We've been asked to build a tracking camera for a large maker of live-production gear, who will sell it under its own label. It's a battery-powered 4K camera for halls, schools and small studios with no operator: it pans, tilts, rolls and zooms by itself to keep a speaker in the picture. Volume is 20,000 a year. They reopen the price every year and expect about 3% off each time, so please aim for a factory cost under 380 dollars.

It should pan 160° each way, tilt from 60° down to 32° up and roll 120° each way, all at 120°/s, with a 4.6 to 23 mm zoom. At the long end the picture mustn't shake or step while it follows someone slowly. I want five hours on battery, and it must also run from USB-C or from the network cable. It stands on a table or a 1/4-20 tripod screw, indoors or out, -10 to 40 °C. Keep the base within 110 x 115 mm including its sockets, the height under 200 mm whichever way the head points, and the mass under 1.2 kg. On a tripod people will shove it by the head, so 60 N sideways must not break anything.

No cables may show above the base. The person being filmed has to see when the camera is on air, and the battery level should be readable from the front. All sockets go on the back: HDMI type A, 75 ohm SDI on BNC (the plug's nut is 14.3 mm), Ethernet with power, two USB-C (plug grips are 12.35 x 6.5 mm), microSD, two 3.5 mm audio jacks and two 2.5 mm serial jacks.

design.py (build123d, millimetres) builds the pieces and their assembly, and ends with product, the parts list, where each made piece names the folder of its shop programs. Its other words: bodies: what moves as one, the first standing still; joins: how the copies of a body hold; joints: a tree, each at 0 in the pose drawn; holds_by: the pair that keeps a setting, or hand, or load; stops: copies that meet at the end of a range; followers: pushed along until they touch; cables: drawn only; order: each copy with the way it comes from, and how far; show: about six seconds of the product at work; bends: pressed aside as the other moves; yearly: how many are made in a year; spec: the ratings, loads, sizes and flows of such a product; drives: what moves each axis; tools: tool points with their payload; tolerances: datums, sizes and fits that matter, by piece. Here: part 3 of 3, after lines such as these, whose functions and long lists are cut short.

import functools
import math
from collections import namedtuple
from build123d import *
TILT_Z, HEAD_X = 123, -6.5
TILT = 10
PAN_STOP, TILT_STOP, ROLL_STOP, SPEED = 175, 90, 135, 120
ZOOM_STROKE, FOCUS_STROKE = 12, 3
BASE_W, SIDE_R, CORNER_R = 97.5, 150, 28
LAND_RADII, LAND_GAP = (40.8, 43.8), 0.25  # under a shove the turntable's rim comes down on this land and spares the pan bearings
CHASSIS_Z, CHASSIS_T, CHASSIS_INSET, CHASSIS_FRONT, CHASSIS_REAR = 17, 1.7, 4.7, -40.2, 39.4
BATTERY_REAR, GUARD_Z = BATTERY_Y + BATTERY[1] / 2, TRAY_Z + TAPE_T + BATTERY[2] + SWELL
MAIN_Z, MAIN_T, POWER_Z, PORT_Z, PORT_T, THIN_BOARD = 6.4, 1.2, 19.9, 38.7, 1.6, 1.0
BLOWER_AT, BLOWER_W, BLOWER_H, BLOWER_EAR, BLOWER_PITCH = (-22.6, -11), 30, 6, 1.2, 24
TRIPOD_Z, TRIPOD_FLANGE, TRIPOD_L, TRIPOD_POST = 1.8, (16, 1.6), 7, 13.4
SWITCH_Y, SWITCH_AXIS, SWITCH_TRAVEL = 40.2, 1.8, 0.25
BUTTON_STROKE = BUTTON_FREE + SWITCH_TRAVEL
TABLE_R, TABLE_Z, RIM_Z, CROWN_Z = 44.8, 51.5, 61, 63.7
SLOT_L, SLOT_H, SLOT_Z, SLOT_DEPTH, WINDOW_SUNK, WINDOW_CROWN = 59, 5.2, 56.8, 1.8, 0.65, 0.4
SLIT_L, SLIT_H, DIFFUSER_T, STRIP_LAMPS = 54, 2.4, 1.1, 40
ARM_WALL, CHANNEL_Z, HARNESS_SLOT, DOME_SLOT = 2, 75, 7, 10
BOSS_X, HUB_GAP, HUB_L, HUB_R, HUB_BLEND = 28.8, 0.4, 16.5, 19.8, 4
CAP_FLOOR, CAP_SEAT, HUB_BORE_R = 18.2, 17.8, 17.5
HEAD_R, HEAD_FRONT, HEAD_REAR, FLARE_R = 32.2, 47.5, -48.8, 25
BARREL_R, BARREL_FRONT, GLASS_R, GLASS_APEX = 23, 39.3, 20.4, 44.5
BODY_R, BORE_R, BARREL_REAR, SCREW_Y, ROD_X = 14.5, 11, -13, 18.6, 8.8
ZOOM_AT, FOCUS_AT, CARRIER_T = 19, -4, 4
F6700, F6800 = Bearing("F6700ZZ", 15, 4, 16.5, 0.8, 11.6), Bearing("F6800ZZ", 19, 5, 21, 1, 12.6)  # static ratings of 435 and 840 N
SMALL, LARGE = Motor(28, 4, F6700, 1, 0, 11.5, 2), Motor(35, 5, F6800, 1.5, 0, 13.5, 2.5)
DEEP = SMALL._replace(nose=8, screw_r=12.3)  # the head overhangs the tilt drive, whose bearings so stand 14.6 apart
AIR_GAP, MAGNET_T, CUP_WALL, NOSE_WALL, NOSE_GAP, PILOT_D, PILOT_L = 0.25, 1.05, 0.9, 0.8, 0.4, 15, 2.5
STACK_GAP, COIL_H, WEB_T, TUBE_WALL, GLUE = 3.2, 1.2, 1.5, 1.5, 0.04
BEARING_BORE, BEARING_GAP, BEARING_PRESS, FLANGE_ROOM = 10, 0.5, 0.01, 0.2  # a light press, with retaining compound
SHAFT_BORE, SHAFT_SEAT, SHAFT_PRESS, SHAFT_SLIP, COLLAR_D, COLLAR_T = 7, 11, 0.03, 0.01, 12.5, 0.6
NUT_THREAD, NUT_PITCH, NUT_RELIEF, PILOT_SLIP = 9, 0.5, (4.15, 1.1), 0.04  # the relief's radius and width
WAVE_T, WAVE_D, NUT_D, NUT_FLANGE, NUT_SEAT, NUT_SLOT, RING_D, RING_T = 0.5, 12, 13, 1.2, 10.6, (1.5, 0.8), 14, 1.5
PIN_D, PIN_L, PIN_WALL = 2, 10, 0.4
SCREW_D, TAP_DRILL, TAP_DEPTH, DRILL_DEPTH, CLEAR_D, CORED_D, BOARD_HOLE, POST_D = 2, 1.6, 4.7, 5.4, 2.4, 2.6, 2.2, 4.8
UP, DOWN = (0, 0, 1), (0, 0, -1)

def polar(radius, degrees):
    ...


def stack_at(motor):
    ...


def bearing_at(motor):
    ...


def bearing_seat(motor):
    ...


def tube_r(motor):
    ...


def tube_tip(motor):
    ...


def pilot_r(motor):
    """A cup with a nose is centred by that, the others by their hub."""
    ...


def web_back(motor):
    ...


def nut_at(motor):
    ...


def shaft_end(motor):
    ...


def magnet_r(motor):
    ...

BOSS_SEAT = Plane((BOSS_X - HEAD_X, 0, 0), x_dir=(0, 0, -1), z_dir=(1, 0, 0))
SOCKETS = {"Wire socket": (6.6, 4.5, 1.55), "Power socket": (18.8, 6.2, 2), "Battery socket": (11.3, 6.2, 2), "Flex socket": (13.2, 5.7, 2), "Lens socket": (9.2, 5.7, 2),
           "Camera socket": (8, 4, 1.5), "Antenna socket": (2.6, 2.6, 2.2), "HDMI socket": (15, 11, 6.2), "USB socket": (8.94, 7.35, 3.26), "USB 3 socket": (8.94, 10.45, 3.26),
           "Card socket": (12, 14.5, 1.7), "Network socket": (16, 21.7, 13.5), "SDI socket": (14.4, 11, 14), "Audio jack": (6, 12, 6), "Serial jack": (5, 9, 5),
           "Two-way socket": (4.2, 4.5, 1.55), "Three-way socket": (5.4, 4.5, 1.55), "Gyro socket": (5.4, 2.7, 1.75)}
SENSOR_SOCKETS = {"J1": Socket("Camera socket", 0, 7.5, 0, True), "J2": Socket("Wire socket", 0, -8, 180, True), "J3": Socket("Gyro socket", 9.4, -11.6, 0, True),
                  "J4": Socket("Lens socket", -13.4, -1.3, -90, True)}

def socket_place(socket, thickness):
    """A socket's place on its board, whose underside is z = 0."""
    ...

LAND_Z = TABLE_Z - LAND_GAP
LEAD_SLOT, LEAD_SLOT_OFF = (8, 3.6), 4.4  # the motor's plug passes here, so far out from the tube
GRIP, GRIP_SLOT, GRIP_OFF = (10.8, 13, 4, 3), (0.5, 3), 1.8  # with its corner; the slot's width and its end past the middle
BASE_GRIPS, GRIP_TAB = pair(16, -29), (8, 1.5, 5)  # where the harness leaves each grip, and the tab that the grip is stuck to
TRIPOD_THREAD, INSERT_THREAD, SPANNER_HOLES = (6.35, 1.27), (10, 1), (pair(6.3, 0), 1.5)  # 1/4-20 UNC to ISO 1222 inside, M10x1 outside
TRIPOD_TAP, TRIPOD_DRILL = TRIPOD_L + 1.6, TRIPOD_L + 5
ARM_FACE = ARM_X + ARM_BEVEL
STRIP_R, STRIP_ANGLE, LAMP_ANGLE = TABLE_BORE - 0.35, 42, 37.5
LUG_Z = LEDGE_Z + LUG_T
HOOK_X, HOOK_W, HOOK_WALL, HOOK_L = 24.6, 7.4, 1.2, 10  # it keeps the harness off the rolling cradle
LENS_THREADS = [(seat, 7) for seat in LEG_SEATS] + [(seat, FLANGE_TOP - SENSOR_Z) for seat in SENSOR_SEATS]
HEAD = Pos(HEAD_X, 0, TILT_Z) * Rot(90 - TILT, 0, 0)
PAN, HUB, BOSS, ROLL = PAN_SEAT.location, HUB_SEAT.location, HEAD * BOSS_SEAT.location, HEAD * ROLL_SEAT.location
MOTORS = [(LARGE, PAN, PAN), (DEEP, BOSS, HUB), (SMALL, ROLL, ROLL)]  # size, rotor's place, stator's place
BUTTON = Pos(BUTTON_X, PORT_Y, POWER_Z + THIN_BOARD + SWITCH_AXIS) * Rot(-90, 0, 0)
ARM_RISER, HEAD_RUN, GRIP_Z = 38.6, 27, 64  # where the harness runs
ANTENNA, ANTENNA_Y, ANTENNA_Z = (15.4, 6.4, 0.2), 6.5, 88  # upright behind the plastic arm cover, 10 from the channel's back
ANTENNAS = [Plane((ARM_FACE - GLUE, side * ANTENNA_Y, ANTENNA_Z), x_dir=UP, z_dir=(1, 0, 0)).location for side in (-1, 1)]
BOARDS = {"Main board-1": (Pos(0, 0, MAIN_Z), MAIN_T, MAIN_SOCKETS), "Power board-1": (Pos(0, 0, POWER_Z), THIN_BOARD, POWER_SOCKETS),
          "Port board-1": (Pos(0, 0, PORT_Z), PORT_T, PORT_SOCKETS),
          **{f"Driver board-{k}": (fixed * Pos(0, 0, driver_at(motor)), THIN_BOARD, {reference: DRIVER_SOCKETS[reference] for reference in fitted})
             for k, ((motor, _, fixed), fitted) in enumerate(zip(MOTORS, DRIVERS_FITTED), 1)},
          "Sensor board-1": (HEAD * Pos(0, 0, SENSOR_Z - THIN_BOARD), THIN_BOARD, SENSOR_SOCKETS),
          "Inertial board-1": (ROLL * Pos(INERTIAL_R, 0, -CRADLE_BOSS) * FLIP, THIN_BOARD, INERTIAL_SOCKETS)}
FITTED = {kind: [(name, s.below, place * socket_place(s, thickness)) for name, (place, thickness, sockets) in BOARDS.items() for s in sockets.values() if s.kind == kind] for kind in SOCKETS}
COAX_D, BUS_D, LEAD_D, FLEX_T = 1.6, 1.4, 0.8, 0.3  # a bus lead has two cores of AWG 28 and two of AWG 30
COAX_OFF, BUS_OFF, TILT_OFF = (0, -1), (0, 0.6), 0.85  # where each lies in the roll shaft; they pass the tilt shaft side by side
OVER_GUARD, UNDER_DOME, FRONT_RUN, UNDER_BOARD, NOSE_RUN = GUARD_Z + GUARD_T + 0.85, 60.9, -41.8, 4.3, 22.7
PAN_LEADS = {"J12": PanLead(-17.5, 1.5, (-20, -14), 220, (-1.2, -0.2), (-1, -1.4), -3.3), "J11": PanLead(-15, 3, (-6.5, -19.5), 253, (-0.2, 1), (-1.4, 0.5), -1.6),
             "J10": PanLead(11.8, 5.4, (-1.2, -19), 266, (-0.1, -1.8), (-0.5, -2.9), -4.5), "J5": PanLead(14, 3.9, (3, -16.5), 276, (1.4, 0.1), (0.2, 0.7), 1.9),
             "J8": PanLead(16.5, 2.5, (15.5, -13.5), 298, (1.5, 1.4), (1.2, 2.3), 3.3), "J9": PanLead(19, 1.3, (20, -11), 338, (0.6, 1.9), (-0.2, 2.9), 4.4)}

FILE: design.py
def spot(place, *point):
    return (place * Pos(*point)).position


def mouth(board_name, reference, ahead=0):
    """The middle of a socket's plug, or a point so far ahead of it."""
    place, thickness, sockets = BOARDS[board_name]
    return spot(place * socket_place(sockets[reference], thickness), 0, -ahead, 0.6 * SOCKETS[sockets[reference].kind][2])


def cable(d, finish, *stretches):
    """Each stretch is a body and the corners of the way along it; corners are rounded to over three diameters."""
    through = []
    for body, *corners in stretches:
        corners = [Vector(c) for c in corners]
        ways = [(b - a).normalized() for a, b in zip(corners, corners[1:])]
        rows = [(corners[0], ways[0])]
        for corner, before, after in zip(corners[1:], ways, ways[1:]):
            half, radius = math.radians(before.get_angle(after)) / 2, 3.3 * d
            inward = (after - before).normalized() * radius * (1 / math.cos(half) - 1)
            rows += [(corner - before * radius * math.tan(half), before), (corner + inward, (before + after).normalized()), (corner + after * radius * math.tan(half), after)]
        through += [[body, [round(v, 3) for v in point], [round(v, 4) for v in way]] for point, way in [*rows, (corners[-1], ways[-1])]]
    return {"d": d, "finish": finish, "through": through}


def from_the_main_board(reference, drop, stack):
    """From a socket under the main board up the front wall, at x = drop, and through a grip, so high in its slot."""
    x, y = BASE_GRIPS[drop > 0]
    return [mouth("Main board-1", reference), (*tuple(mouth("Main board-1", reference, 3.5))[:2], UNDER_BOARD + 0.5), (drop, FRONT_RUN + 6.5, UNDER_BOARD), (drop, FRONT_RUN, UNDER_BOARD),
            (drop, FRONT_RUN, OVER_GUARD + stack), (x, y - 2.5, OVER_GUARD + stack), (x, y + GRIP[2] + 1, OVER_GUARD + stack)]


def through_the_pan_shaft(reference, *onward):
    """On over the battery's guard, up through the guide and the shaft, and out under the dome."""
    drop, stack, bow, entry, low, high, lane = PAN_LEADS[reference]
    return [("base", *from_the_main_board(reference, drop, stack), (*bow, OVER_GUARD), Vector(*low, OVER_GUARD) + polar(9, entry), (*low, OVER_GUARD), (*low, OVER_GUARD + 9)),
            ("arm", (*high, UNDER_DOME - 6), (*high, UNDER_DOME), (9.5, lane, UNDER_DOME - 0.05), *onward)]


def up_the_arm(y, top=TILT_Z - HUB_R - 2):
    return [(24, y, UNDER_DOME - 1.2), (ARM_RISER, y, UNDER_DOME - 4), (ARM_RISER, y, top)]


def into_the_tilt_shaft(off):
    return [spot(HUB, off - 0.5, -9.7, CAP_LEVEL), spot(HUB, off, 0, CAP_LEVEL), spot(HUB, off, 0, 11.5)]


def along_the_head(off, y):
    """Out of the tilt shaft sideways, round the rotor's nose to the wall, and back under the hook to that y."""
    return [spot(BOSS, off, 0, -2), spot(HEAD, NOSE_RUN, 0, -off), spot(HEAD, NOSE_RUN + 0.7, 13 - 1.3 * off, -3 - off), spot(HEAD, HEAD_RUN - 0.2, 6.5 - 1.3 * off, LUG_Z + HOOK_L + 4),
            spot(HEAD, HEAD_RUN, y, LUG_Z + 3 + off), spot(HEAD, HEAD_RUN, y, REAR_LEVEL)]


def motor_leads(k, body):
    motor, _, fixed = MOTORS[k - 1]
    return cable(LEAD_D, "red plastic", (body, mouth(f"Driver board-{k}", "J3"), mouth(f"Driver board-{k}", "J3", 8.2), spot(fixed, 1.4, -tube_r(motor) - LEAD_SLOT_OFF, stack_at(motor) + motor.stack + COIL_H)))


def antenna_lead(k, reference, y):
    feed = spot(ANTENNAS[k - 1], -ANTENNA[0] / 2 + 2, 0, ANTENNA[2] + LEAD_D / 2)
    return cable(LEAD_D, "black plastic", *through_the_pan_shaft(reference, *up_the_arm(y, CHANNEL_Z - 5), (ARM_FACE + 3, y, CHANNEL_Z - 0.5), feed - (0, 0, 2), feed))


def battery_lead(d, finish, way):
    """It leaves the pouch well to the side of its socket, so that the plug can be handled."""
    end = mouth("Power board-1", "J2") + (0, way, 0)
    return cable(d, finish, ("base", (-6 - way, BATTERY_REAR, end.Z + 5), (-6 - way, end.Y, end.Z + 5), end + (-12, 0, 3.5), end + (-4, 0, 0), end))


def into_the_shaft(k):
    """From a driver board's outgoing socket round the encoder magnet and down the bore."""
    name, fixed = f"Driver board-{k}", MOTORS[k - 1][2]
    return [mouth(name, "J2"), mouth(name, "J2", 5.5), spot(fixed, -8.3, 4.5, CAP_LEVEL), spot(fixed, *BUS_OFF, CAP_LEVEL), spot(fixed, *BUS_OFF, 11.5)]


CAP_LEVEL, REAR_LEVEL = CAP_FLOOR - 0.95, HEAD_REAR + 4
CABLES = [
    cable(COAX_D, "black plastic", *through_the_pan_shaft("J5", *up_the_arm(0.9), *into_the_tilt_shaft(TILT_OFF)),
          ("head", *along_the_head(TILT_OFF, COAX_OFF[1]), spot(HEAD, -COAX_OFF[1], 0, REAR_LEVEL), spot(ROLL, *COAX_OFF, 13)),
          ("lens", spot(ROLL, *COAX_OFF, 0), mouth("Sensor board-1", "J1", SENSOR_SOCKETS["J1"].y) + spot(HEAD, -COAX_OFF[1], 0, -1) - HEAD.position, mouth("Sensor board-1", "J1"))),
    cable(BUS_D, "grey plastic", ("base", *from_the_main_board("J13", -20, 4.5), mouth("Driver board-1", "J2", 13), mouth("Driver board-1", "J2"))),
    cable(BUS_D, "grey plastic", *through_the_pan_shaft("J12", *up_the_arm(-2.4, TILT_Z - HUB_R), mouth("Driver board-2", "J1", 6) + (0.9, 0, -0.1), mouth("Driver board-2", "J1"))),
    cable(BUS_D, "grey plastic", *through_the_pan_shaft("J11", *up_the_arm(-0.7), *into_the_tilt_shaft(-TILT_OFF)),
          ("head", *along_the_head(-TILT_OFF, BUS_OFF[1]), mouth("Driver board-3", "J1", 4.5), mouth("Driver board-3", "J1"))),
    cable(1.2, "grey plastic", ("head", *into_the_shaft(3)), ("lens", spot(ROLL, *BUS_OFF, 0), mouth("Sensor board-1", "J2", 8), mouth("Sensor board-1", "J2"))),
    motor_leads(1, "base"), motor_leads(2, "arm"), motor_leads(3, "head"),
    cable(LEAD_D, "blue plastic", *through_the_pan_shaft("J10", (19, -7, UNDER_DOME - 0.6), (*polar(STRIP_R - 5, 312), SLOT_Z), (*polar(STRIP_R - 0.3, 310), SLOT_Z))),
    antenna_lead(1, "J8", 2.4), antenna_lead(2, "J9", 3.5),
    *[battery_lead(1.1, "red plastic", way) for way in (3, 1.5)], battery_lead(LEAD_D, "white plastic", 0), *[battery_lead(1.1, "black plastic", way) for way in (-1.5, -3)],
    cable(1, "red plastic", ("base", mouth("Power board-1", "J4"), mouth("Power board-1", "J4", 4), mouth("Main board-1", "J1", 4), mouth("Main board-1", "J1"))),
    cable(1.2, "yellow plastic", ("base", mouth("Port board-1", "J8"), mouth("Port board-1", "J8", 6), (-29.5, 15, PORT_Z - 1.2), (-29.5, 23, PORT_Z - 1.2), (-29.5, 24.6, POWER_Z + 3.7),
                                  mouth("Power board-1", "J3", 4.4) + (0, 0, 0.9), mouth("Power board-1", "J3"))),
    cable(FLEX_T, "orange plastic", ("base", mouth("Port board-1", "J7"), mouth("Port board-1", "J7", 7.1), mouth("Main board-1", "J6", 6.5), mouth("Main board-1", "J6"))),
    cable(LEAD_D, "red plastic", ("base", mouth("Main board-1", "J7"), mouth("Main board-1", "J7", 5), (BLOWER_AT[0] - 3.5, BLOWER_AT[1] + BLOWER_W / 2 - 1.3, CHASSIS_Z - BLOWER_H + 0.6))),
    cable(0.6, "orange plastic", ("lens", mouth("Inertial board-1", "J1"), mouth("Inertial board-1", "J1", 1.5), mouth("Sensor board-1", "J3", 3), mouth("Sensor board-1", "J3"))),
    cable(FLEX_T, "orange plastic", ("lens", mouth("Sensor board-1", "J4"), mouth("Sensor board-1", "J4", 3), spot(HEAD, -16, SENSOR_SOCKETS["J4"].y, BARREL_REAR))),
]


# ======== Bodies and the order of assembly

def copies(name, *numbers):
    return [f"{name}-{k}" for k in numbers]


def toward(place, sign=1):
    return [round(sign * v, 6) for v in Plane(place).z_dir]


def put(names, way=None, travel=20):
    return {"put": [names] if isinstance(names, str) else list(names), **({"from": list(way), "travel": travel} if way else {})}


def soldered(board_name, below=None):
    return [f"{kind}-{k}" for kind, fitted in FITTED.items() for k, (name, side, _) in enumerate(fitted, 1) if name == board_name and below in (None, side)]


def populated(board_name, *more):
    place = BOARDS[board_name][0]
    sides = [put(names, toward(place, sign)) for names, sign in ((soldered(board_name, False), 1), (soldered(board_name, True), -1)) if names]
    return {"group": board_name, "steps": [put(board_name), *sides, *[put(names, toward(place)) for names in more]]}


def drive_parts(k):
    """Cup, shaft, magnets and stator of the pan (1), tilt (2) or roll (3) drive."""
    return [["Pan rotor cup-1", "Pan shaft-1", "Pan rotor magnets-1", "Pan stator-1"], ["Tilt rotor cup-1", "Tilt shaft-1", "Rotor magnets-1", "Stator-1"],
            ["Rotor cup-1", "Hollow shaft-1", "Rotor magnets-2", "Stator-2"]][k - 1]


def rings(k, which):
    """The inner or outer rings of a drive's near and far bearing."""
    return copies(f"Pan bearing {which} ring", 1, 2) if k == 1 else copies(f"Bearing {which} ring", 2 * k - 3, 2 * k - 2)


def rotor_parts(k):
    return [*drive_parts(k)[:3], *rings(k, "inner"), f"Wave washer-{k}", f"Locknut-{k}", f"Encoder magnet-{k}", *copies("Rotor screw", 3 * k - 2, 3 * k - 1, 3 * k)]


def stator_parts(k):
    return [drive_parts(k)[3], *rings(k, "outer"), f"Driver board-{k}", *soldered(f"Driver board-{k}")]


def drive_joins(k, fixed, moving):
    cup, shaft, magnets, wound = drive_parts(k)
    return [[shaft, cup, "press"], [magnets, cup, "glue"], [wound, fixed, "glue"], [f"Encoder magnet-{k}", f"Locknut-{k}", "glue"], [f"Stop pin-{k}", fixed if k == 1 else moving, "press"],
            [f"Locknut-{k}", shaft, "glue"],  # tightened on its shoulder to 0.4 N m, with thread locker of low strength
            *[[name, fixed, "press"] for name in rings(k, "outer")]]  # a light press with retaining compound


def fit_rotor(k):
    (cup, shaft, magnets, _), place = drive_parts(k), MOTORS[k - 1][1]
    return [{"group": f"rotor {k}", "steps": [put(cup), put(shaft, toward(place, -1), 30), put(magnets, toward(place))]},
            put(f"@rotor {k}", toward(place)), put(copies("Rotor screw", 3 * k - 2, 3 * k - 1, 3 * k), toward(place), 25)]


def fit_stator(k):
    place = MOTORS[k - 1][2]
    return [put(drive_parts(k)[3], toward(place, -1)),
            *[put([outer, inner], toward(place, sign)) for outer, inner, sign in zip(rings(k, "outer"), rings(k, "inner"), (-1, 1))]]


def close_drive(k, travel):
    way = toward(MOTORS[k - 1][2])
    return [*[put(f"{name}-{k}", way, travel) for name in ("Wave washer", "Locknut", "Encoder magnet")], populated(f"Driver board-{k}"), put(f"@Driver board-{k}", way, travel)]


FORWARD, BACKWARD, OUTWARD, INWARD = toward(HEAD), toward(HEAD, -1), toward(HUB), toward(HUB, -1)
ZOOM_BLOCK = ["Lens barrel-1", "Front element-1", "Second element-1", "Third element-1", "Infrared filter-1", "Guide rod-1", "Guide rod-2", "Zoom stepper-1", "Focus stepper-1"]
ZOOM_GROUP, FOCUS_GROUP = ["Lens carrier-1", "Lens group-1"], ["Lens carrier-2", "Lens group-2"]
ORDER = [
    put("Base shell-1"), put("Stop pin-1", UP), *fit_stator(1),
    *[{"put": [f"Vent grille-{k}"], "path": [[-side * 8, 0, 0], [0, 0, -25]]} for k, side in ((1, 1), (2, -1))],
    {"put": ["Light guide-1"], "path": [[0, 8, 0], [0, 0, -25]]},
    {"group": "gimbal", "steps": [
        put("Turntable and arm-1"), *fit_stator(2), {"put": ["Light strip-1"], "path": [[0, 1.2, 0], [0, 0, -12]]},
        {"group": "window", "steps": [put("Light window-1"), put("Light diffuser-1", (0, 1, 0))]}, put("@window", (0, -1, 0)),
        {"group": "head", "steps": [
            put("Head shell-1"), put("Stop pin-2", OUTWARD),
            {"group": "rolling unit", "steps": [
                put("Cradle-1"), put("Stop pin-3", BACKWARD), *fit_rotor(3),
                populated("Inertial board-1"), put("@Inertial board-1", FORWARD), put(copies("Inertial screw", 1, 2), FORWARD), put("Small thermal pad-3", FORWARD),
                {"group": "optics", "steps": [put(ZOOM_BLOCK + ZOOM_GROUP + FOCUS_GROUP), put("Sensor gasket-1", BACKWARD), populated("Sensor board-1", "Image sensor-1"),
                                              put("@Sensor board-1", BACKWARD), put(copies("Sensor screw", 1, 2), BACKWARD)]},
                put("@optics", FORWARD), put(copies("Lens screw", 1, 2, 3), BACKWARD, 25),
                {"group": "bulkhead", "steps": [put("Roll bulkhead-1"), *fit_stator(3)]}, put("@bulkhead", BACKWARD),
                *close_drive(3, 20), put(copies("Driver screw", 1, 2), BACKWARD), put("Shaft grip-1", BACKWARD, 25)]},
            put("@rolling unit", BACKWARD, 95), put(copies("Bulkhead screw", 1, 2, 3), BACKWARD), *fit_rotor(2),
            put("Accent ring-1", FORWARD), put("Front ring-1", FORWARD), put("Balance ring-1", FORWARD), put("Bezel-1", FORWARD),
            put("Harness grip-2", BACKWARD), put(copies("Balance weight", 1, 2), BACKWARD), put("Rear cap-1", BACKWARD)]},
        put("@head", INWARD, 30), *close_drive(2, 20), put("Hub cap-1", OUTWARD), put(copies("Cap screw", 1, 2), OUTWARD), put("Hub disc-1", OUTWARD),
        # The harness is laid in the open channel; then the cover slides in under the head's boss
        {"group": "cover", "steps": [put("Arm cover-1"), put(copies("Antenna", 1, 2), OUTWARD)]}, {"put": ["@cover"], "path": [[-1.55, 0, 0], [0, 0, -4], [-2, 0, -1.5], [0, 0, -5.1], [0, -70, 0]]},
        put("Harness grip-1", DOWN), *fit_rotor(1), put("Turntable cover-1", DOWN, 25), put(copies("Cover screw", 1, 2, 3), DOWN)]},
    put("@gimbal", UP, 25), *close_drive(1, 45), put("Harness guide-1", DOWN, 45), put(copies("Guide screw", 1, 2), DOWN, 45), put(copies("Harness grip", 3, 4), DOWN, 45),
    {"group": "core", "steps": [
        put("Chassis-1"), put("Blower-1", DOWN), put(copies("Blower screw", 1, 2), DOWN),
        populated("Main board-1", "Processor module-1", "Thermal pad-1", "Heat sink-1"), put("@Main board-1", DOWN), put(copies("Board screw", 7, 8, 9, 10), DOWN),
        put(copies("Small thermal pad", 1, 2), UP, 25), populated("Power board-1", ["Switch body-1", "Switch plunger-1"]), put("@Power board-1", UP, 25), put(copies("Board screw", 1, 2), UP, 25),
        put("Battery tape-1", UP, 25), put("Battery-1", UP, 25), put("Battery guard-1", UP), put(copies("Guard screw", 1, 2, 3, 4), UP),
        populated("Port board-1"), put("@Port board-1", UP), put(copies("Board screw", 3, 4, 5, 6), UP),
        {"group": "panel", "steps": [put("Port panel-1"), put("Power button-1", (0, -1, 0)), put("Button foam-1", (0, -1, 0))]}, put("@panel", (0, 1, 0))]},
    # The harness hangs down the front wall while the core goes in, and is then plugged in from below
    put("@core", DOWN, 50), put(copies("Chassis screw", 1, 2, 3, 4), DOWN), put("Tripod insert-1", DOWN),
    put("Plinth-1", DOWN), put(copies("Plinth screw", 1, 2, 3, 4), DOWN), put("Foot pad-1", DOWN),
]


def made(name, material, finish, **more):
    return {name: {"folder": name.lower().replace(" ", "_"), "material": material, "finish": finish, **more}}


def bought(name, what, material, finish, grams, **more):
    return {name: {"bought": what, "material": material, "finish": finish, "grams": grams, **more}}


def thread(male, d, pitch, start, end):
    return {"male": male, "d": d, "pitch": pitch, "from": list(start), "to": list(end)}


def held(*features):
    return {"general": "ISO 2768-mK", "features": [feature for group in features for feature in group]}


def fit(place, height, d, size, **more):
    return [{"at": spot(place, 0, 0, height), "d": d, "size": size, **more}]


def level(place, radius, height):
    """A face that sets the bearings' preload, or the gap under the turntable's rim."""
    return [{"at": spot(place, 0, radius, height), "place": 0.03}]


def stator_fits(motor, place):
    flange = (motor.bearing.d + motor.bearing.flange_d) / 4 + 0.1
    return (fit(place, bearing_at(motor) + 3, bearing_seat(motor), [-0.005, 0.005], ra=0.8) + fit(place, stack_at(motor) + 2, 2 * tube_r(motor), "js8", position=0.04)
            + level(place, flange, tube_tip(motor)) + level(place, flange, web_back(motor)))


def pilot_fit(motor, place):
    return fit(place, -PILOT_L / 2, 2 * pilot_r(motor), "H8")


def cup_fits(motor):
    return (fit(Location(), -motor.nose - 1, SHAFT_SEAT, "H6", ra=0.8) + fit(Location(), -1, 2 * pilot_r(motor) - PILOT_SLIP, "js8", position=0.03)
            + fit(Location(), stack_at(motor) + 2, 2 * magnet_r(motor), "H8", position=0.05))


def shaft_fits(motor):
    return (fit(Location(), -motor.nose - 1, SHAFT_SEAT + SHAFT_PRESS, "js5", ra=0.8) + fit(Location(), bearing_at(motor) + 3, BEARING_BORE - SHAFT_SLIP, "js5", ra=0.8)
            + level(Location(), BEARING_BORE / 2 + 0.2, bearing_at(motor)) + level(Location(), NUT_THREAD / 2, nut_at(motor)))


def nut_thread(motor):
    return [thread(True, NUT_THREAD, NUT_PITCH, (0, 0, shaft_end(motor)), (0, 0, nut_at(motor) + NUT_RELIEF[1]))]


PAINT, BLACK, GREY = "#2b2c2e paint", "#141415 plastic", "#2a2b2d plastic"
LENS = "zoom block 4.6-23 mm f/1.8-3.0, twelve elements, 5 V stepper motors with lead screws and optical home switches"
PAN_MOTOR, MOTOR = (f"frameless brushless gimbal motor {m.stator}{m.stack:02d}, 12 slots 14 poles, 7.6 V 1 A" for m in (LARGE, SMALL))
PAN_BEARING, BEARING = (f"flanged shielded ball bearing {size.name} {BEARING_BORE}x{size.d}x{size.width}" for size in (F6800, F6700))
TACT = "side-push tactile switch 12 V 50 mA, 2.6 N"
SOCKET_NAMES = {"Wire socket": ("Molex Pico-EZmate 4-way socket with plug, 2 A", "black plastic", 0.1), "Power socket": ("Molex Pico-Lock 10-way socket with plug, 2.5 A a way", "black plastic", 0.4),
                "Battery socket": ("Molex Pico-Lock 5-way socket with plug, 3 A a way", "black plastic", 0.25), "Flex socket": ("20-way 0.5 mm socket for flat cable", "ivory plastic", 0.3),
                "Camera socket": ("20-way two-row 0.5 mm socket with micro-coax plug 8x4x1.5", "black plastic", 0.15), "USB 3 socket": ("USB Type-C socket, 24 contacts, 5 Gbit/s", "steel", 0.9),
                "Two-way socket": ("Molex Pico-EZmate 2-way socket with plug, 2 A", "black plastic", 0.06), "Three-way socket": ("Molex Pico-EZmate 3-way socket with plug, 2 A", "black plastic", 0.08),
                "Lens socket": ("12-way 0.5 mm socket for flat cable", "ivory plastic", 0.2), "Gyro socket": ("JST SUR 4-way 0.8 mm socket with plug, 0.5 A", "ivory plastic", 0.05),
                "Antenna socket": ("U.FL socket with plug", "brass", 0.1), "HDMI socket": ("HDMI type A socket", "steel", 2), "USB socket": ("USB Type-C socket 20 V 3 A", "steel", 0.8),
                "Card socket": ("push-push microSD socket", "steel", 0.5), "Network socket": ("RJ45 socket with gigabit magnetics and PoE rectifier", "steel", 7),
                "SDI socket": ("75 ohm BNC socket", "nickel", 11), "Audio jack": ("3.5 mm stereo jack", "black plastic", 0.6), "Serial jack": ("2.5 mm stereo jack", "black plastic", 0.4)}
SCREWS = {4: ("Driver screw", "Inertial screw", "Guard screw"), 6: ("Guide screw",), 8: ("Cap screw", "Bulkhead screw", "Lens screw", "Chassis screw"),
          5: ("Rotor screw", "Sensor screw", "Cover screw", "Blower screw", "Board screw", "Plinth screw")}

product = {
    "name": "Three-axis AI tracking PTZ camera",
    "yearly": 20000,
    "pieces": {
        **made("Base shell", "aluminium A380", PAINT), **made("Turntable and arm", "aluminium A380", PAINT), **made("Head shell", "aluminium A380", PAINT),
        **made("Hub cap", "aluminium A380", PAINT), **made("Roll bulkhead", "aluminium A380", "aluminium"), **made("Cradle", "aluminium A380", "aluminium"),

        **made("Chassis", "aluminium A380", "aluminium", threads=[thread(False, *INSERT_THREAD, (0, 0, TRIPOD_Z), (0, 0, TRIPOD_Z + TRIPOD_TAP))]),
        **made("Plinth", "PC-ABS", BLACK), **made("Vent grille", "PC-ABS", "#19191a plastic"), **made("Port panel", "PC-ABS", BLACK), **made("Power button", "PC", GREY),
        **made("Light guide", "PC", "clear"), **made("Light window", "PC", "#0c0d10 plastic"), **made("Arm cover", "PC-ABS", GREY), **made("Turntable cover", "PC-ABS", BLACK),
        **made("Light diffuser", "PC", "white plastic"), **made("Battery guard", "PC V0", BLACK),
        **made("Hub disc", "PC", "#202022 plastic"), **made("Rear cap", "PC-ABS", GREY), **made("Bezel", "PC", "#171718 plastic"),
        **made("Front ring", "aluminium 6061-T6", "#2b2c2e anodised aluminium"), **made("Accent ring", "aluminium 6061-T6", "#b01c30 anodised aluminium"),
        **made("Tripod insert", "stainless steel 303", "stainless steel", threads=[thread(True, *INSERT_THREAD, (0, 0, TRIPOD_L), (0, 0, 2))]),
        **{name: piece for kind in ("Pan rotor cup", "Tilt rotor cup", "Rotor cup") for name, piece in made(kind, "free-cutting steel 11SMnPb30", "nickel").items()},
        **made("Pan shaft", "stainless steel 303", "stainless steel", threads=nut_thread(LARGE)), **made("Tilt shaft", "stainless steel 303", "stainless steel", threads=nut_thread(DEEP)),
        **made("Hollow shaft", "stainless steel 303", "stainless steel", threads=nut_thread(SMALL)), **made("Harness guide", "PA6", "ivory plastic"),
        **made("Locknut", "brass C360", "brass", threads=[thread(False, NUT_THREAD, NUT_PITCH, (0, 0, 0), (0, 0, NUT_FLANGE + RING_T))]),
        **made("Heat sink", "aluminium 6063-T6", "anodised aluminium"), **made("Balance weight", "brass C360", "brass"), **made("Balance ring", "brass C360", "brass"),
        **made("Foot pad", "rubber EPDM", "black rubber"), **{name: piece for kind in ("Battery tape", "Sensor gasket", "Button foam", "Harness grip", "Shaft grip") for name, piece in made(kind, "foam", "black foam").items()},
        **made("Thermal pad", "rubber", "#7fa6c8 rubber"), **made("Small thermal pad", "rubber", "#7fa6c8 rubber"),  # acrylic thermal tape of 1.5 W/mK and tacky gap-pad sheet of 3 W/mK
        **{name: piece for kind in ("Main", "Power", "Port", "Driver", "Sensor", "Inertial") for name, piece in made(f"{kind} board", "FR4", "green").items()},
        **bought("Battery", "lithium polymer battery pack 2S 7.6 V 5 Ah 38 Wh with protection board and thermistor", "lithium polymer", "#b8bcc2 plastic", 160),
        **bought("Blower", "blower fan 30x30x6, 5 V 0.6 W", "PBT-GF30", "black plastic", 7),
        **bought("Processor module", "video processor module with memory, Wi-Fi 6 and Bluetooth, 5 V 3.5 W", "FR4", "nickel", 6),
        **bought("Image sensor", "1/1.5 inch 50 megapixel CMOS image sensor", "ceramic", "#20304a plastic", 0.6),
        **bought("Antenna", "flexible self-adhesive antenna 2.4 and 5.8 GHz, 15.4x6.4, with 0.8 mm coax lead", "polyimide", "black plastic", 0.05),
        **bought("Light strip", f"flexible LED strip, {STRIP_LAMPS} two-colour lamps with their driver, 5 V 0.3 W", "polyimide", "#2a7bff plastic", 0.4),
        **bought("Switch body", TACT, "PA6", "steel", 0.15), **bought("Switch plunger", TACT, "PA6", "black plastic", 0.01),
        **bought("Pan stator", PAN_MOTOR, "steel", "copper", 26), **bought("Pan rotor magnets", PAN_MOTOR, "NdFeB", "nickel", 5.2),
        **bought("Stator", MOTOR, "steel", "copper", 14), **bought("Rotor magnets", MOTOR, "NdFeB", "nickel", 3.6),
        **bought("Bearing inner ring", BEARING, "steel", "steel", 0.8), **bought("Bearing outer ring", BEARING, "steel", "steel", 1.3),
        **bought("Pan bearing inner ring", PAN_BEARING, "steel", "steel", 1.9), **bought("Pan bearing outer ring", PAN_BEARING, "steel", "steel", 4.2),
        **bought("Wave washer", "bearing preload wave washer 10.2x12x0.25, free height 0.75, 20 N at 0.5", "spring steel", "steel", 0.06, flexible=True),
        **bought("Encoder magnet", f"diametric encoder ring magnet {RING_D}x{NUT_SEAT}x{RING_T}", "NdFeB", "nickel", 0.7),
        **bought("Lens barrel", LENS, "PC", "#101012 plastic", 70, threads=[thread(False, SCREW_D, 0.4, seat.origin, seat.origin - seat.z_dir * depth) for seat, depth in LENS_THREADS]),
        **bought("Front element", LENS, "glass", "clear", 18), **bought("Second element", LENS, "glass", "clear", 11), **bought("Third element", LENS, "glass", "#0b1230 plastic", 2),
        **bought("Infrared filter", LENS, "glass", "clear", 0.2), **bought("Guide rod", LENS, "stainless steel", "steel", 0.5), **bought("Lens carrier", LENS, "PC", "#1a1a1c plastic", 1.6), **bought("Lens group", LENS, "glass", "#0b1230 plastic", 1.3),
        **bought("Zoom stepper", LENS, "steel", "steel", 2), **bought("Focus stepper", LENS, "steel", "steel", 1.8),
        **{name: piece for kind, (what, finish, grams) in SOCKET_NAMES.items() for name, piece in bought(kind, what, "brass" if finish in ("steel", "nickel", "brass") else "PA6", finish, grams).items()},
        **bought("Stop pin", f"slotted spring pin ISO 8752 {PIN_D}x{PIN_L}", "spring steel", "blackened steel", 0.15),
        **{name: {"bought": f"ISO7045 M{SCREW_D}x{length}"} for length, names in SCREWS.items() for name in names},  # all with a nylon locking patch
    },
    "bodies": {
        "base": ["Base shell-1"],
        "arm": ["Turntable and arm-1", "Arm cover-1", "Turntable cover-1", "Light window-1", "Light diffuser-1", "Light strip-1", "Hub cap-1", "Hub disc-1", "Harness grip-1",
                *copies("Antenna", 1, 2), *copies("Cap screw", 1, 2), *copies("Cover screw", 1, 2, 3),
                *rotor_parts(1), *stator_parts(2)],
        "head": ["Head shell-1", "Front ring-1", "Bezel-1", "Accent ring-1", "Balance ring-1", "Rear cap-1", "Roll bulkhead-1", "Stop pin-2", "Harness grip-2", *copies("Balance weight", 1, 2), *copies("Bulkhead screw", 1, 2, 3),
                 *copies("Driver screw", 1, 2), *rotor_parts(2), *stator_parts(3)],
        "lens": ["Cradle-1", "Stop pin-3", "Sensor gasket-1", "Small thermal pad-3", "Image sensor-1", "Sensor board-1", "Inertial board-1", "Shaft grip-1", *copies("Inertial screw", 1, 2), *ZOOM_BLOCK,
                 *soldered("Sensor board-1"), *soldered("Inertial board-1"), *copies("Lens screw", 1, 2, 3), *copies("Sensor screw", 1, 2), *rotor_parts(3)],
        "zoom group": ZOOM_GROUP, "focus group": FOCUS_GROUP, "button": ["Power button-1", "Button foam-1"], "plunger": ["Switch plunger-1"],
    },
    "joins": [
        *drive_joins(1, "Base shell-1", "Turntable and arm-1"), *drive_joins(2, "Turntable and arm-1", "Head shell-1"), *drive_joins(3, "Roll bulkhead-1", "Cradle-1"),
        *[[name, "Base shell-1", "glue"] for name in ("Vent grille-1", "Vent grille-2", "Light guide-1")],
        # Foot pad, antennas, arm cover, window, strip, hub disc, battery and foams hold by tape that peels off, the small thermal pads by their tack
        ["Foot pad-1", "Plinth-1", "glue"], ["Light diffuser-1", "Light window-1", "glue"], *[[name, "Arm cover-1", "glue"] for name in copies("Antenna", 1, 2)],
        *[[name, "Turntable and arm-1", "glue"] for name in ("Arm cover-1", "Light window-1", "Light strip-1")],
        ["Thermal pad-1", "Processor module-1", "glue"], ["Heat sink-1", "Thermal pad-1", "glue"], ["Battery tape-1", "Chassis-1", "glue"], ["Battery-1", "Battery tape-1", "glue"],
        *[[name, "Chassis-1", "glue"] for name in copies("Small thermal pad", 1, 2)], ["Small thermal pad-3", "Cradle-1", "glue"],
        ["Button foam-1", "Power button-1", "glue"], ["Harness grip-2", "Roll bulkhead-1", "glue"],  # the grips in the arm's foot and the roll shaft are wedged
        *[[name, "Base shell-1", "glue"] for name in copies("Harness grip", 3, 4)],
        ["Tripod insert-1", "Chassis-1", "glue"],  # screwed in with thread locker
        ["Hub disc-1", "Hub cap-1", "glue"], ["Front ring-1", "Head shell-1", "glue"],
        ["Balance ring-1", "Front ring-1", "glue"], ["Bezel-1", "Front ring-1", "glue"], ["Sensor gasket-1", "Lens barrel-1", "glue"], ["Rear cap-1", "Head shell-1", "snap"],
        *[[name, "Roll bulkhead-1", "glue"] for name in copies("Balance weight", 1, 2)],
        *[[name, "Lens barrel-1", "glue"] for name in ("Front element-1", "Second element-1", "Third element-1", "Infrared filter-1")], [*ZOOM_GROUP, "glue"], [*FOCUS_GROUP, "glue"],
        ["Processor module-1", "Main board-1", "solder"], ["Image sensor-1", "Sensor board-1", "solder"], ["Switch body-1", "Power board-1", "solder"],
        *[[name, board_name, "solder"] for board_name in BOARDS for name in soldered(board_name)],
    ],
    "joints": [  # from stop to stop; at work the camera keeps to 160 each way in pan, -60 to 32 in tilt and 120 each way in roll
        {"name": "pan", "type": "hinge", "on": "base", "moves": "arm", "at": spot(PAN, 0, 0, 8), "axis": UP, "range": [-PAN_STOP, PAN_STOP]},
        {"name": "tilt", "type": "hinge", "on": "arm", "moves": "head", "at": spot(HUB, 0, 0, 7), "axis": INWARD, "range": [-TILT_STOP - TILT, TILT_STOP - TILT]},
        {"name": "roll", "type": "hinge", "on": "head", "moves": "lens", "at": spot(ROLL, 0, 0, 7), "axis": FORWARD, "range": [-ROLL_STOP, ROLL_STOP]},
        {"name": "zoom", "type": "slide", "on": "lens", "moves": "zoom group", "at": spot(HEAD, 0, 0, ZOOM_AT), "axis": BACKWARD, "range": [0, ZOOM_STROKE]},
        {"name": "focus", "type": "slide", "on": "lens", "moves": "focus group", "at": spot(HEAD, 0, 0, FOCUS_AT), "axis": FORWARD, "range": [0, FOCUS_STROKE]},
        {"name": "power", "type": "slide", "on": "base", "moves": "button", "at": BUTTON.position, "axis": (0, -1, 0), "range": [0, BUTTON_STROKE], "holds_by": "hand"},  # its foam ring pushes it back
        {"name": "switch", "type": "slide", "on": "base", "moves": "plunger", "at": BUTTON.position, "axis": (0, -1, 0), "range": [0, SWITCH_TRAVEL]},
    ],
    "followers": [{"joint": "switch", "between": ["Switch plunger-1", "Power button-1"], "toward": -1}],
    "bends": [["Button foam-1", "Switch body-1"], ["Button foam-1", "Power board-1"]],
    "stops": [
        *[{"joint": "pan", "at": end, "between": ["Stop pin-1", "Turntable and arm-1"]} for end in (-PAN_STOP, PAN_STOP)],
        *[{"joint": "tilt", "at": end - TILT, "between": ["Stop pin-2", "Turntable and arm-1"]} for end in (-TILT_STOP, TILT_STOP)],
        *[{"joint": "roll", "at": end, "between": ["Stop pin-3", "Roll bulkhead-1"]} for end in (-ROLL_STOP, ROLL_STOP)],
        *[{"joint": "zoom", "at": end, "between": ["Lens carrier-1", "Lens barrel-1"]} for end in (0, ZOOM_STROKE)],
        *[{"joint": "focus", "at": end, "between": ["Lens carrier-2", "Lens barrel-1"]} for end in (0, FOCUS_STROKE)],
        {"joint": "power", "at": 0, "between": ["Power button-1", "Port panel-1"]}, {"joint": "switch", "at": SWITCH_TRAVEL, "between": ["Switch plunger-1", "Switch body-1"]},
    ],
    "drives": [  # direct, with the peak at the driver's 1.3 A; the roll motor is held to less, since it is shut in with the sensor
        {"joint": "pan", "by": ["Pan stator-1", "Pan rotor magnets-1"], "rated": 0.05, "peak": 0.1, "speed": SPEED},
        {"joint": "tilt", "by": ["Stator-1", "Rotor magnets-1"], "rated": 0.035, "peak": 0.07, "speed": SPEED},
        {"joint": "roll", "by": ["Stator-2", "Rotor magnets-2"], "rated": 0.02, "peak": 0.04, "speed": SPEED},
        {"joint": "zoom", "by": ["Zoom stepper-1", "Lens carrier-1"], "rated": 1, "peak": 2, "speed": 10},
        {"joint": "focus", "by": ["Focus stepper-1", "Lens carrier-2"], "rated": 1, "peak": 2, "speed": 10},
    ],
    "tools": [{"on": "Front element-1", "at": spot(HEAD, 0, 0, GLASS_APEX), "payload_kg": 0}],
    # Inlets: USB-C (15 V, 1.9 A; 5 V, as much as the source offers up to 3 A) or PoE (12 V, 0.8 A, yellow lead from the port board) feeds the BQ25792 on the power board, whichever is the higher. Its system output runs the camera whether or not
    # the battery (7.6 V, 5 Ah; two red and two black leads, 8 A fuse) may be charged; the battery adds what the inlet can't give
    # System rail, 7.6 V and 5.5 A with all drives at their peak: through the power switch, which the button latches or a live inlet closes, and three pairs of the red ribbon to the main board. From there:
    #   1.3 A: a grey bus lead with its own 2 A fuse and plug to the pan driver, and another to the tilt driver; each also carries the two serial lines.
    #   1.35 A: a third such lead to the roll driver (0.75 A) and on to the sensor board (0.6 A).
    #   1.5 A: the main board's converters for 5 V (processor, blower, HDMI, light strip) and 3.3 V (card, port board by the flat cable).
    #   30 mA: the regulator of the housekeeping controller and the battery lamps. That controller starts the two converters, so a camera that is off still shows its charge, and can start when power comes back.
    # Ground: plated pads under the screws of the main, power, port and driver boards bond it to the castings, whose posts are bare at their ends. The charger stops below 0 and above 45 C.
    # Pan, tilt and roll motor: the STSPIN233 (1.3 A) on its own driver board, by the red leads; each encoder is the MA600 on that board, beside the ring magnet.
    # Light strip (blue lead), blower (red lead) and antennas (black leads): the main board. There is no brake and no stop button.
    # On each board, like plugs have like pins: the bus leads have four ways, the motors and the light strip three, the blower two, and the gyro's lead is of a finer series.
    "cables": CABLES,
    "order": ORDER,
    "show": [
        {"light": True, "move": {"pan": -50, "tilt": -20}, "seconds": 1},
        {"move": {"pan": 70, "tilt": 15, "zoom": ZOOM_STROKE, "focus": FOCUS_STROKE}, "seconds": 1.5},
        {"move": {"pan": 25, "tilt": -TILT, "roll": 90}, "seconds": 1},
        {"move": {"pan": 0, "tilt": -TILT_STOP - TILT, "roll": 0, "zoom": 0, "focus": 0}, "seconds": 1.3},
        {"move": {"tilt": 0}, "seconds": 1.2},
    ],
    "tolerances": {  # the motors' fits take 0.12 at most out of the air gap of 0.25
        "Base shell": held(stator_fits(LARGE, PAN), level(Location(), sum(LAND_RADII) / 2, LAND_Z)), "Roll bulkhead": held(stator_fits(SMALL, Location())),
        "Turntable and arm": held(stator_fits(DEEP, HUB), pilot_fit(LARGE, PAN), level(Location(), LAND_RADII[1] - 1, TABLE_Z)),
        "Head shell": held(pilot_fit(DEEP, BOSS_SEAT.location)), "Cradle": held(pilot_fit(SMALL, Location())),
        "Pan rotor cup": held(cup_fits(LARGE)), "Tilt rotor cup": held(cup_fits(DEEP)), "Rotor cup": held(cup_fits(SMALL)),
        "Pan shaft": held(shaft_fits(LARGE)), "Tilt shaft": held(shaft_fits(DEEP)), "Hollow shaft": held(shaft_fits(SMALL)),
    },
    "spec": {"grams": 1066, "size": [BASE_W, None, None], "volts": 7.6, "watts": 6.6, "run_hours": 5, "celsius": [-10, 40], "mates": [["Tripod insert-1", "1/4-20"]]},
}
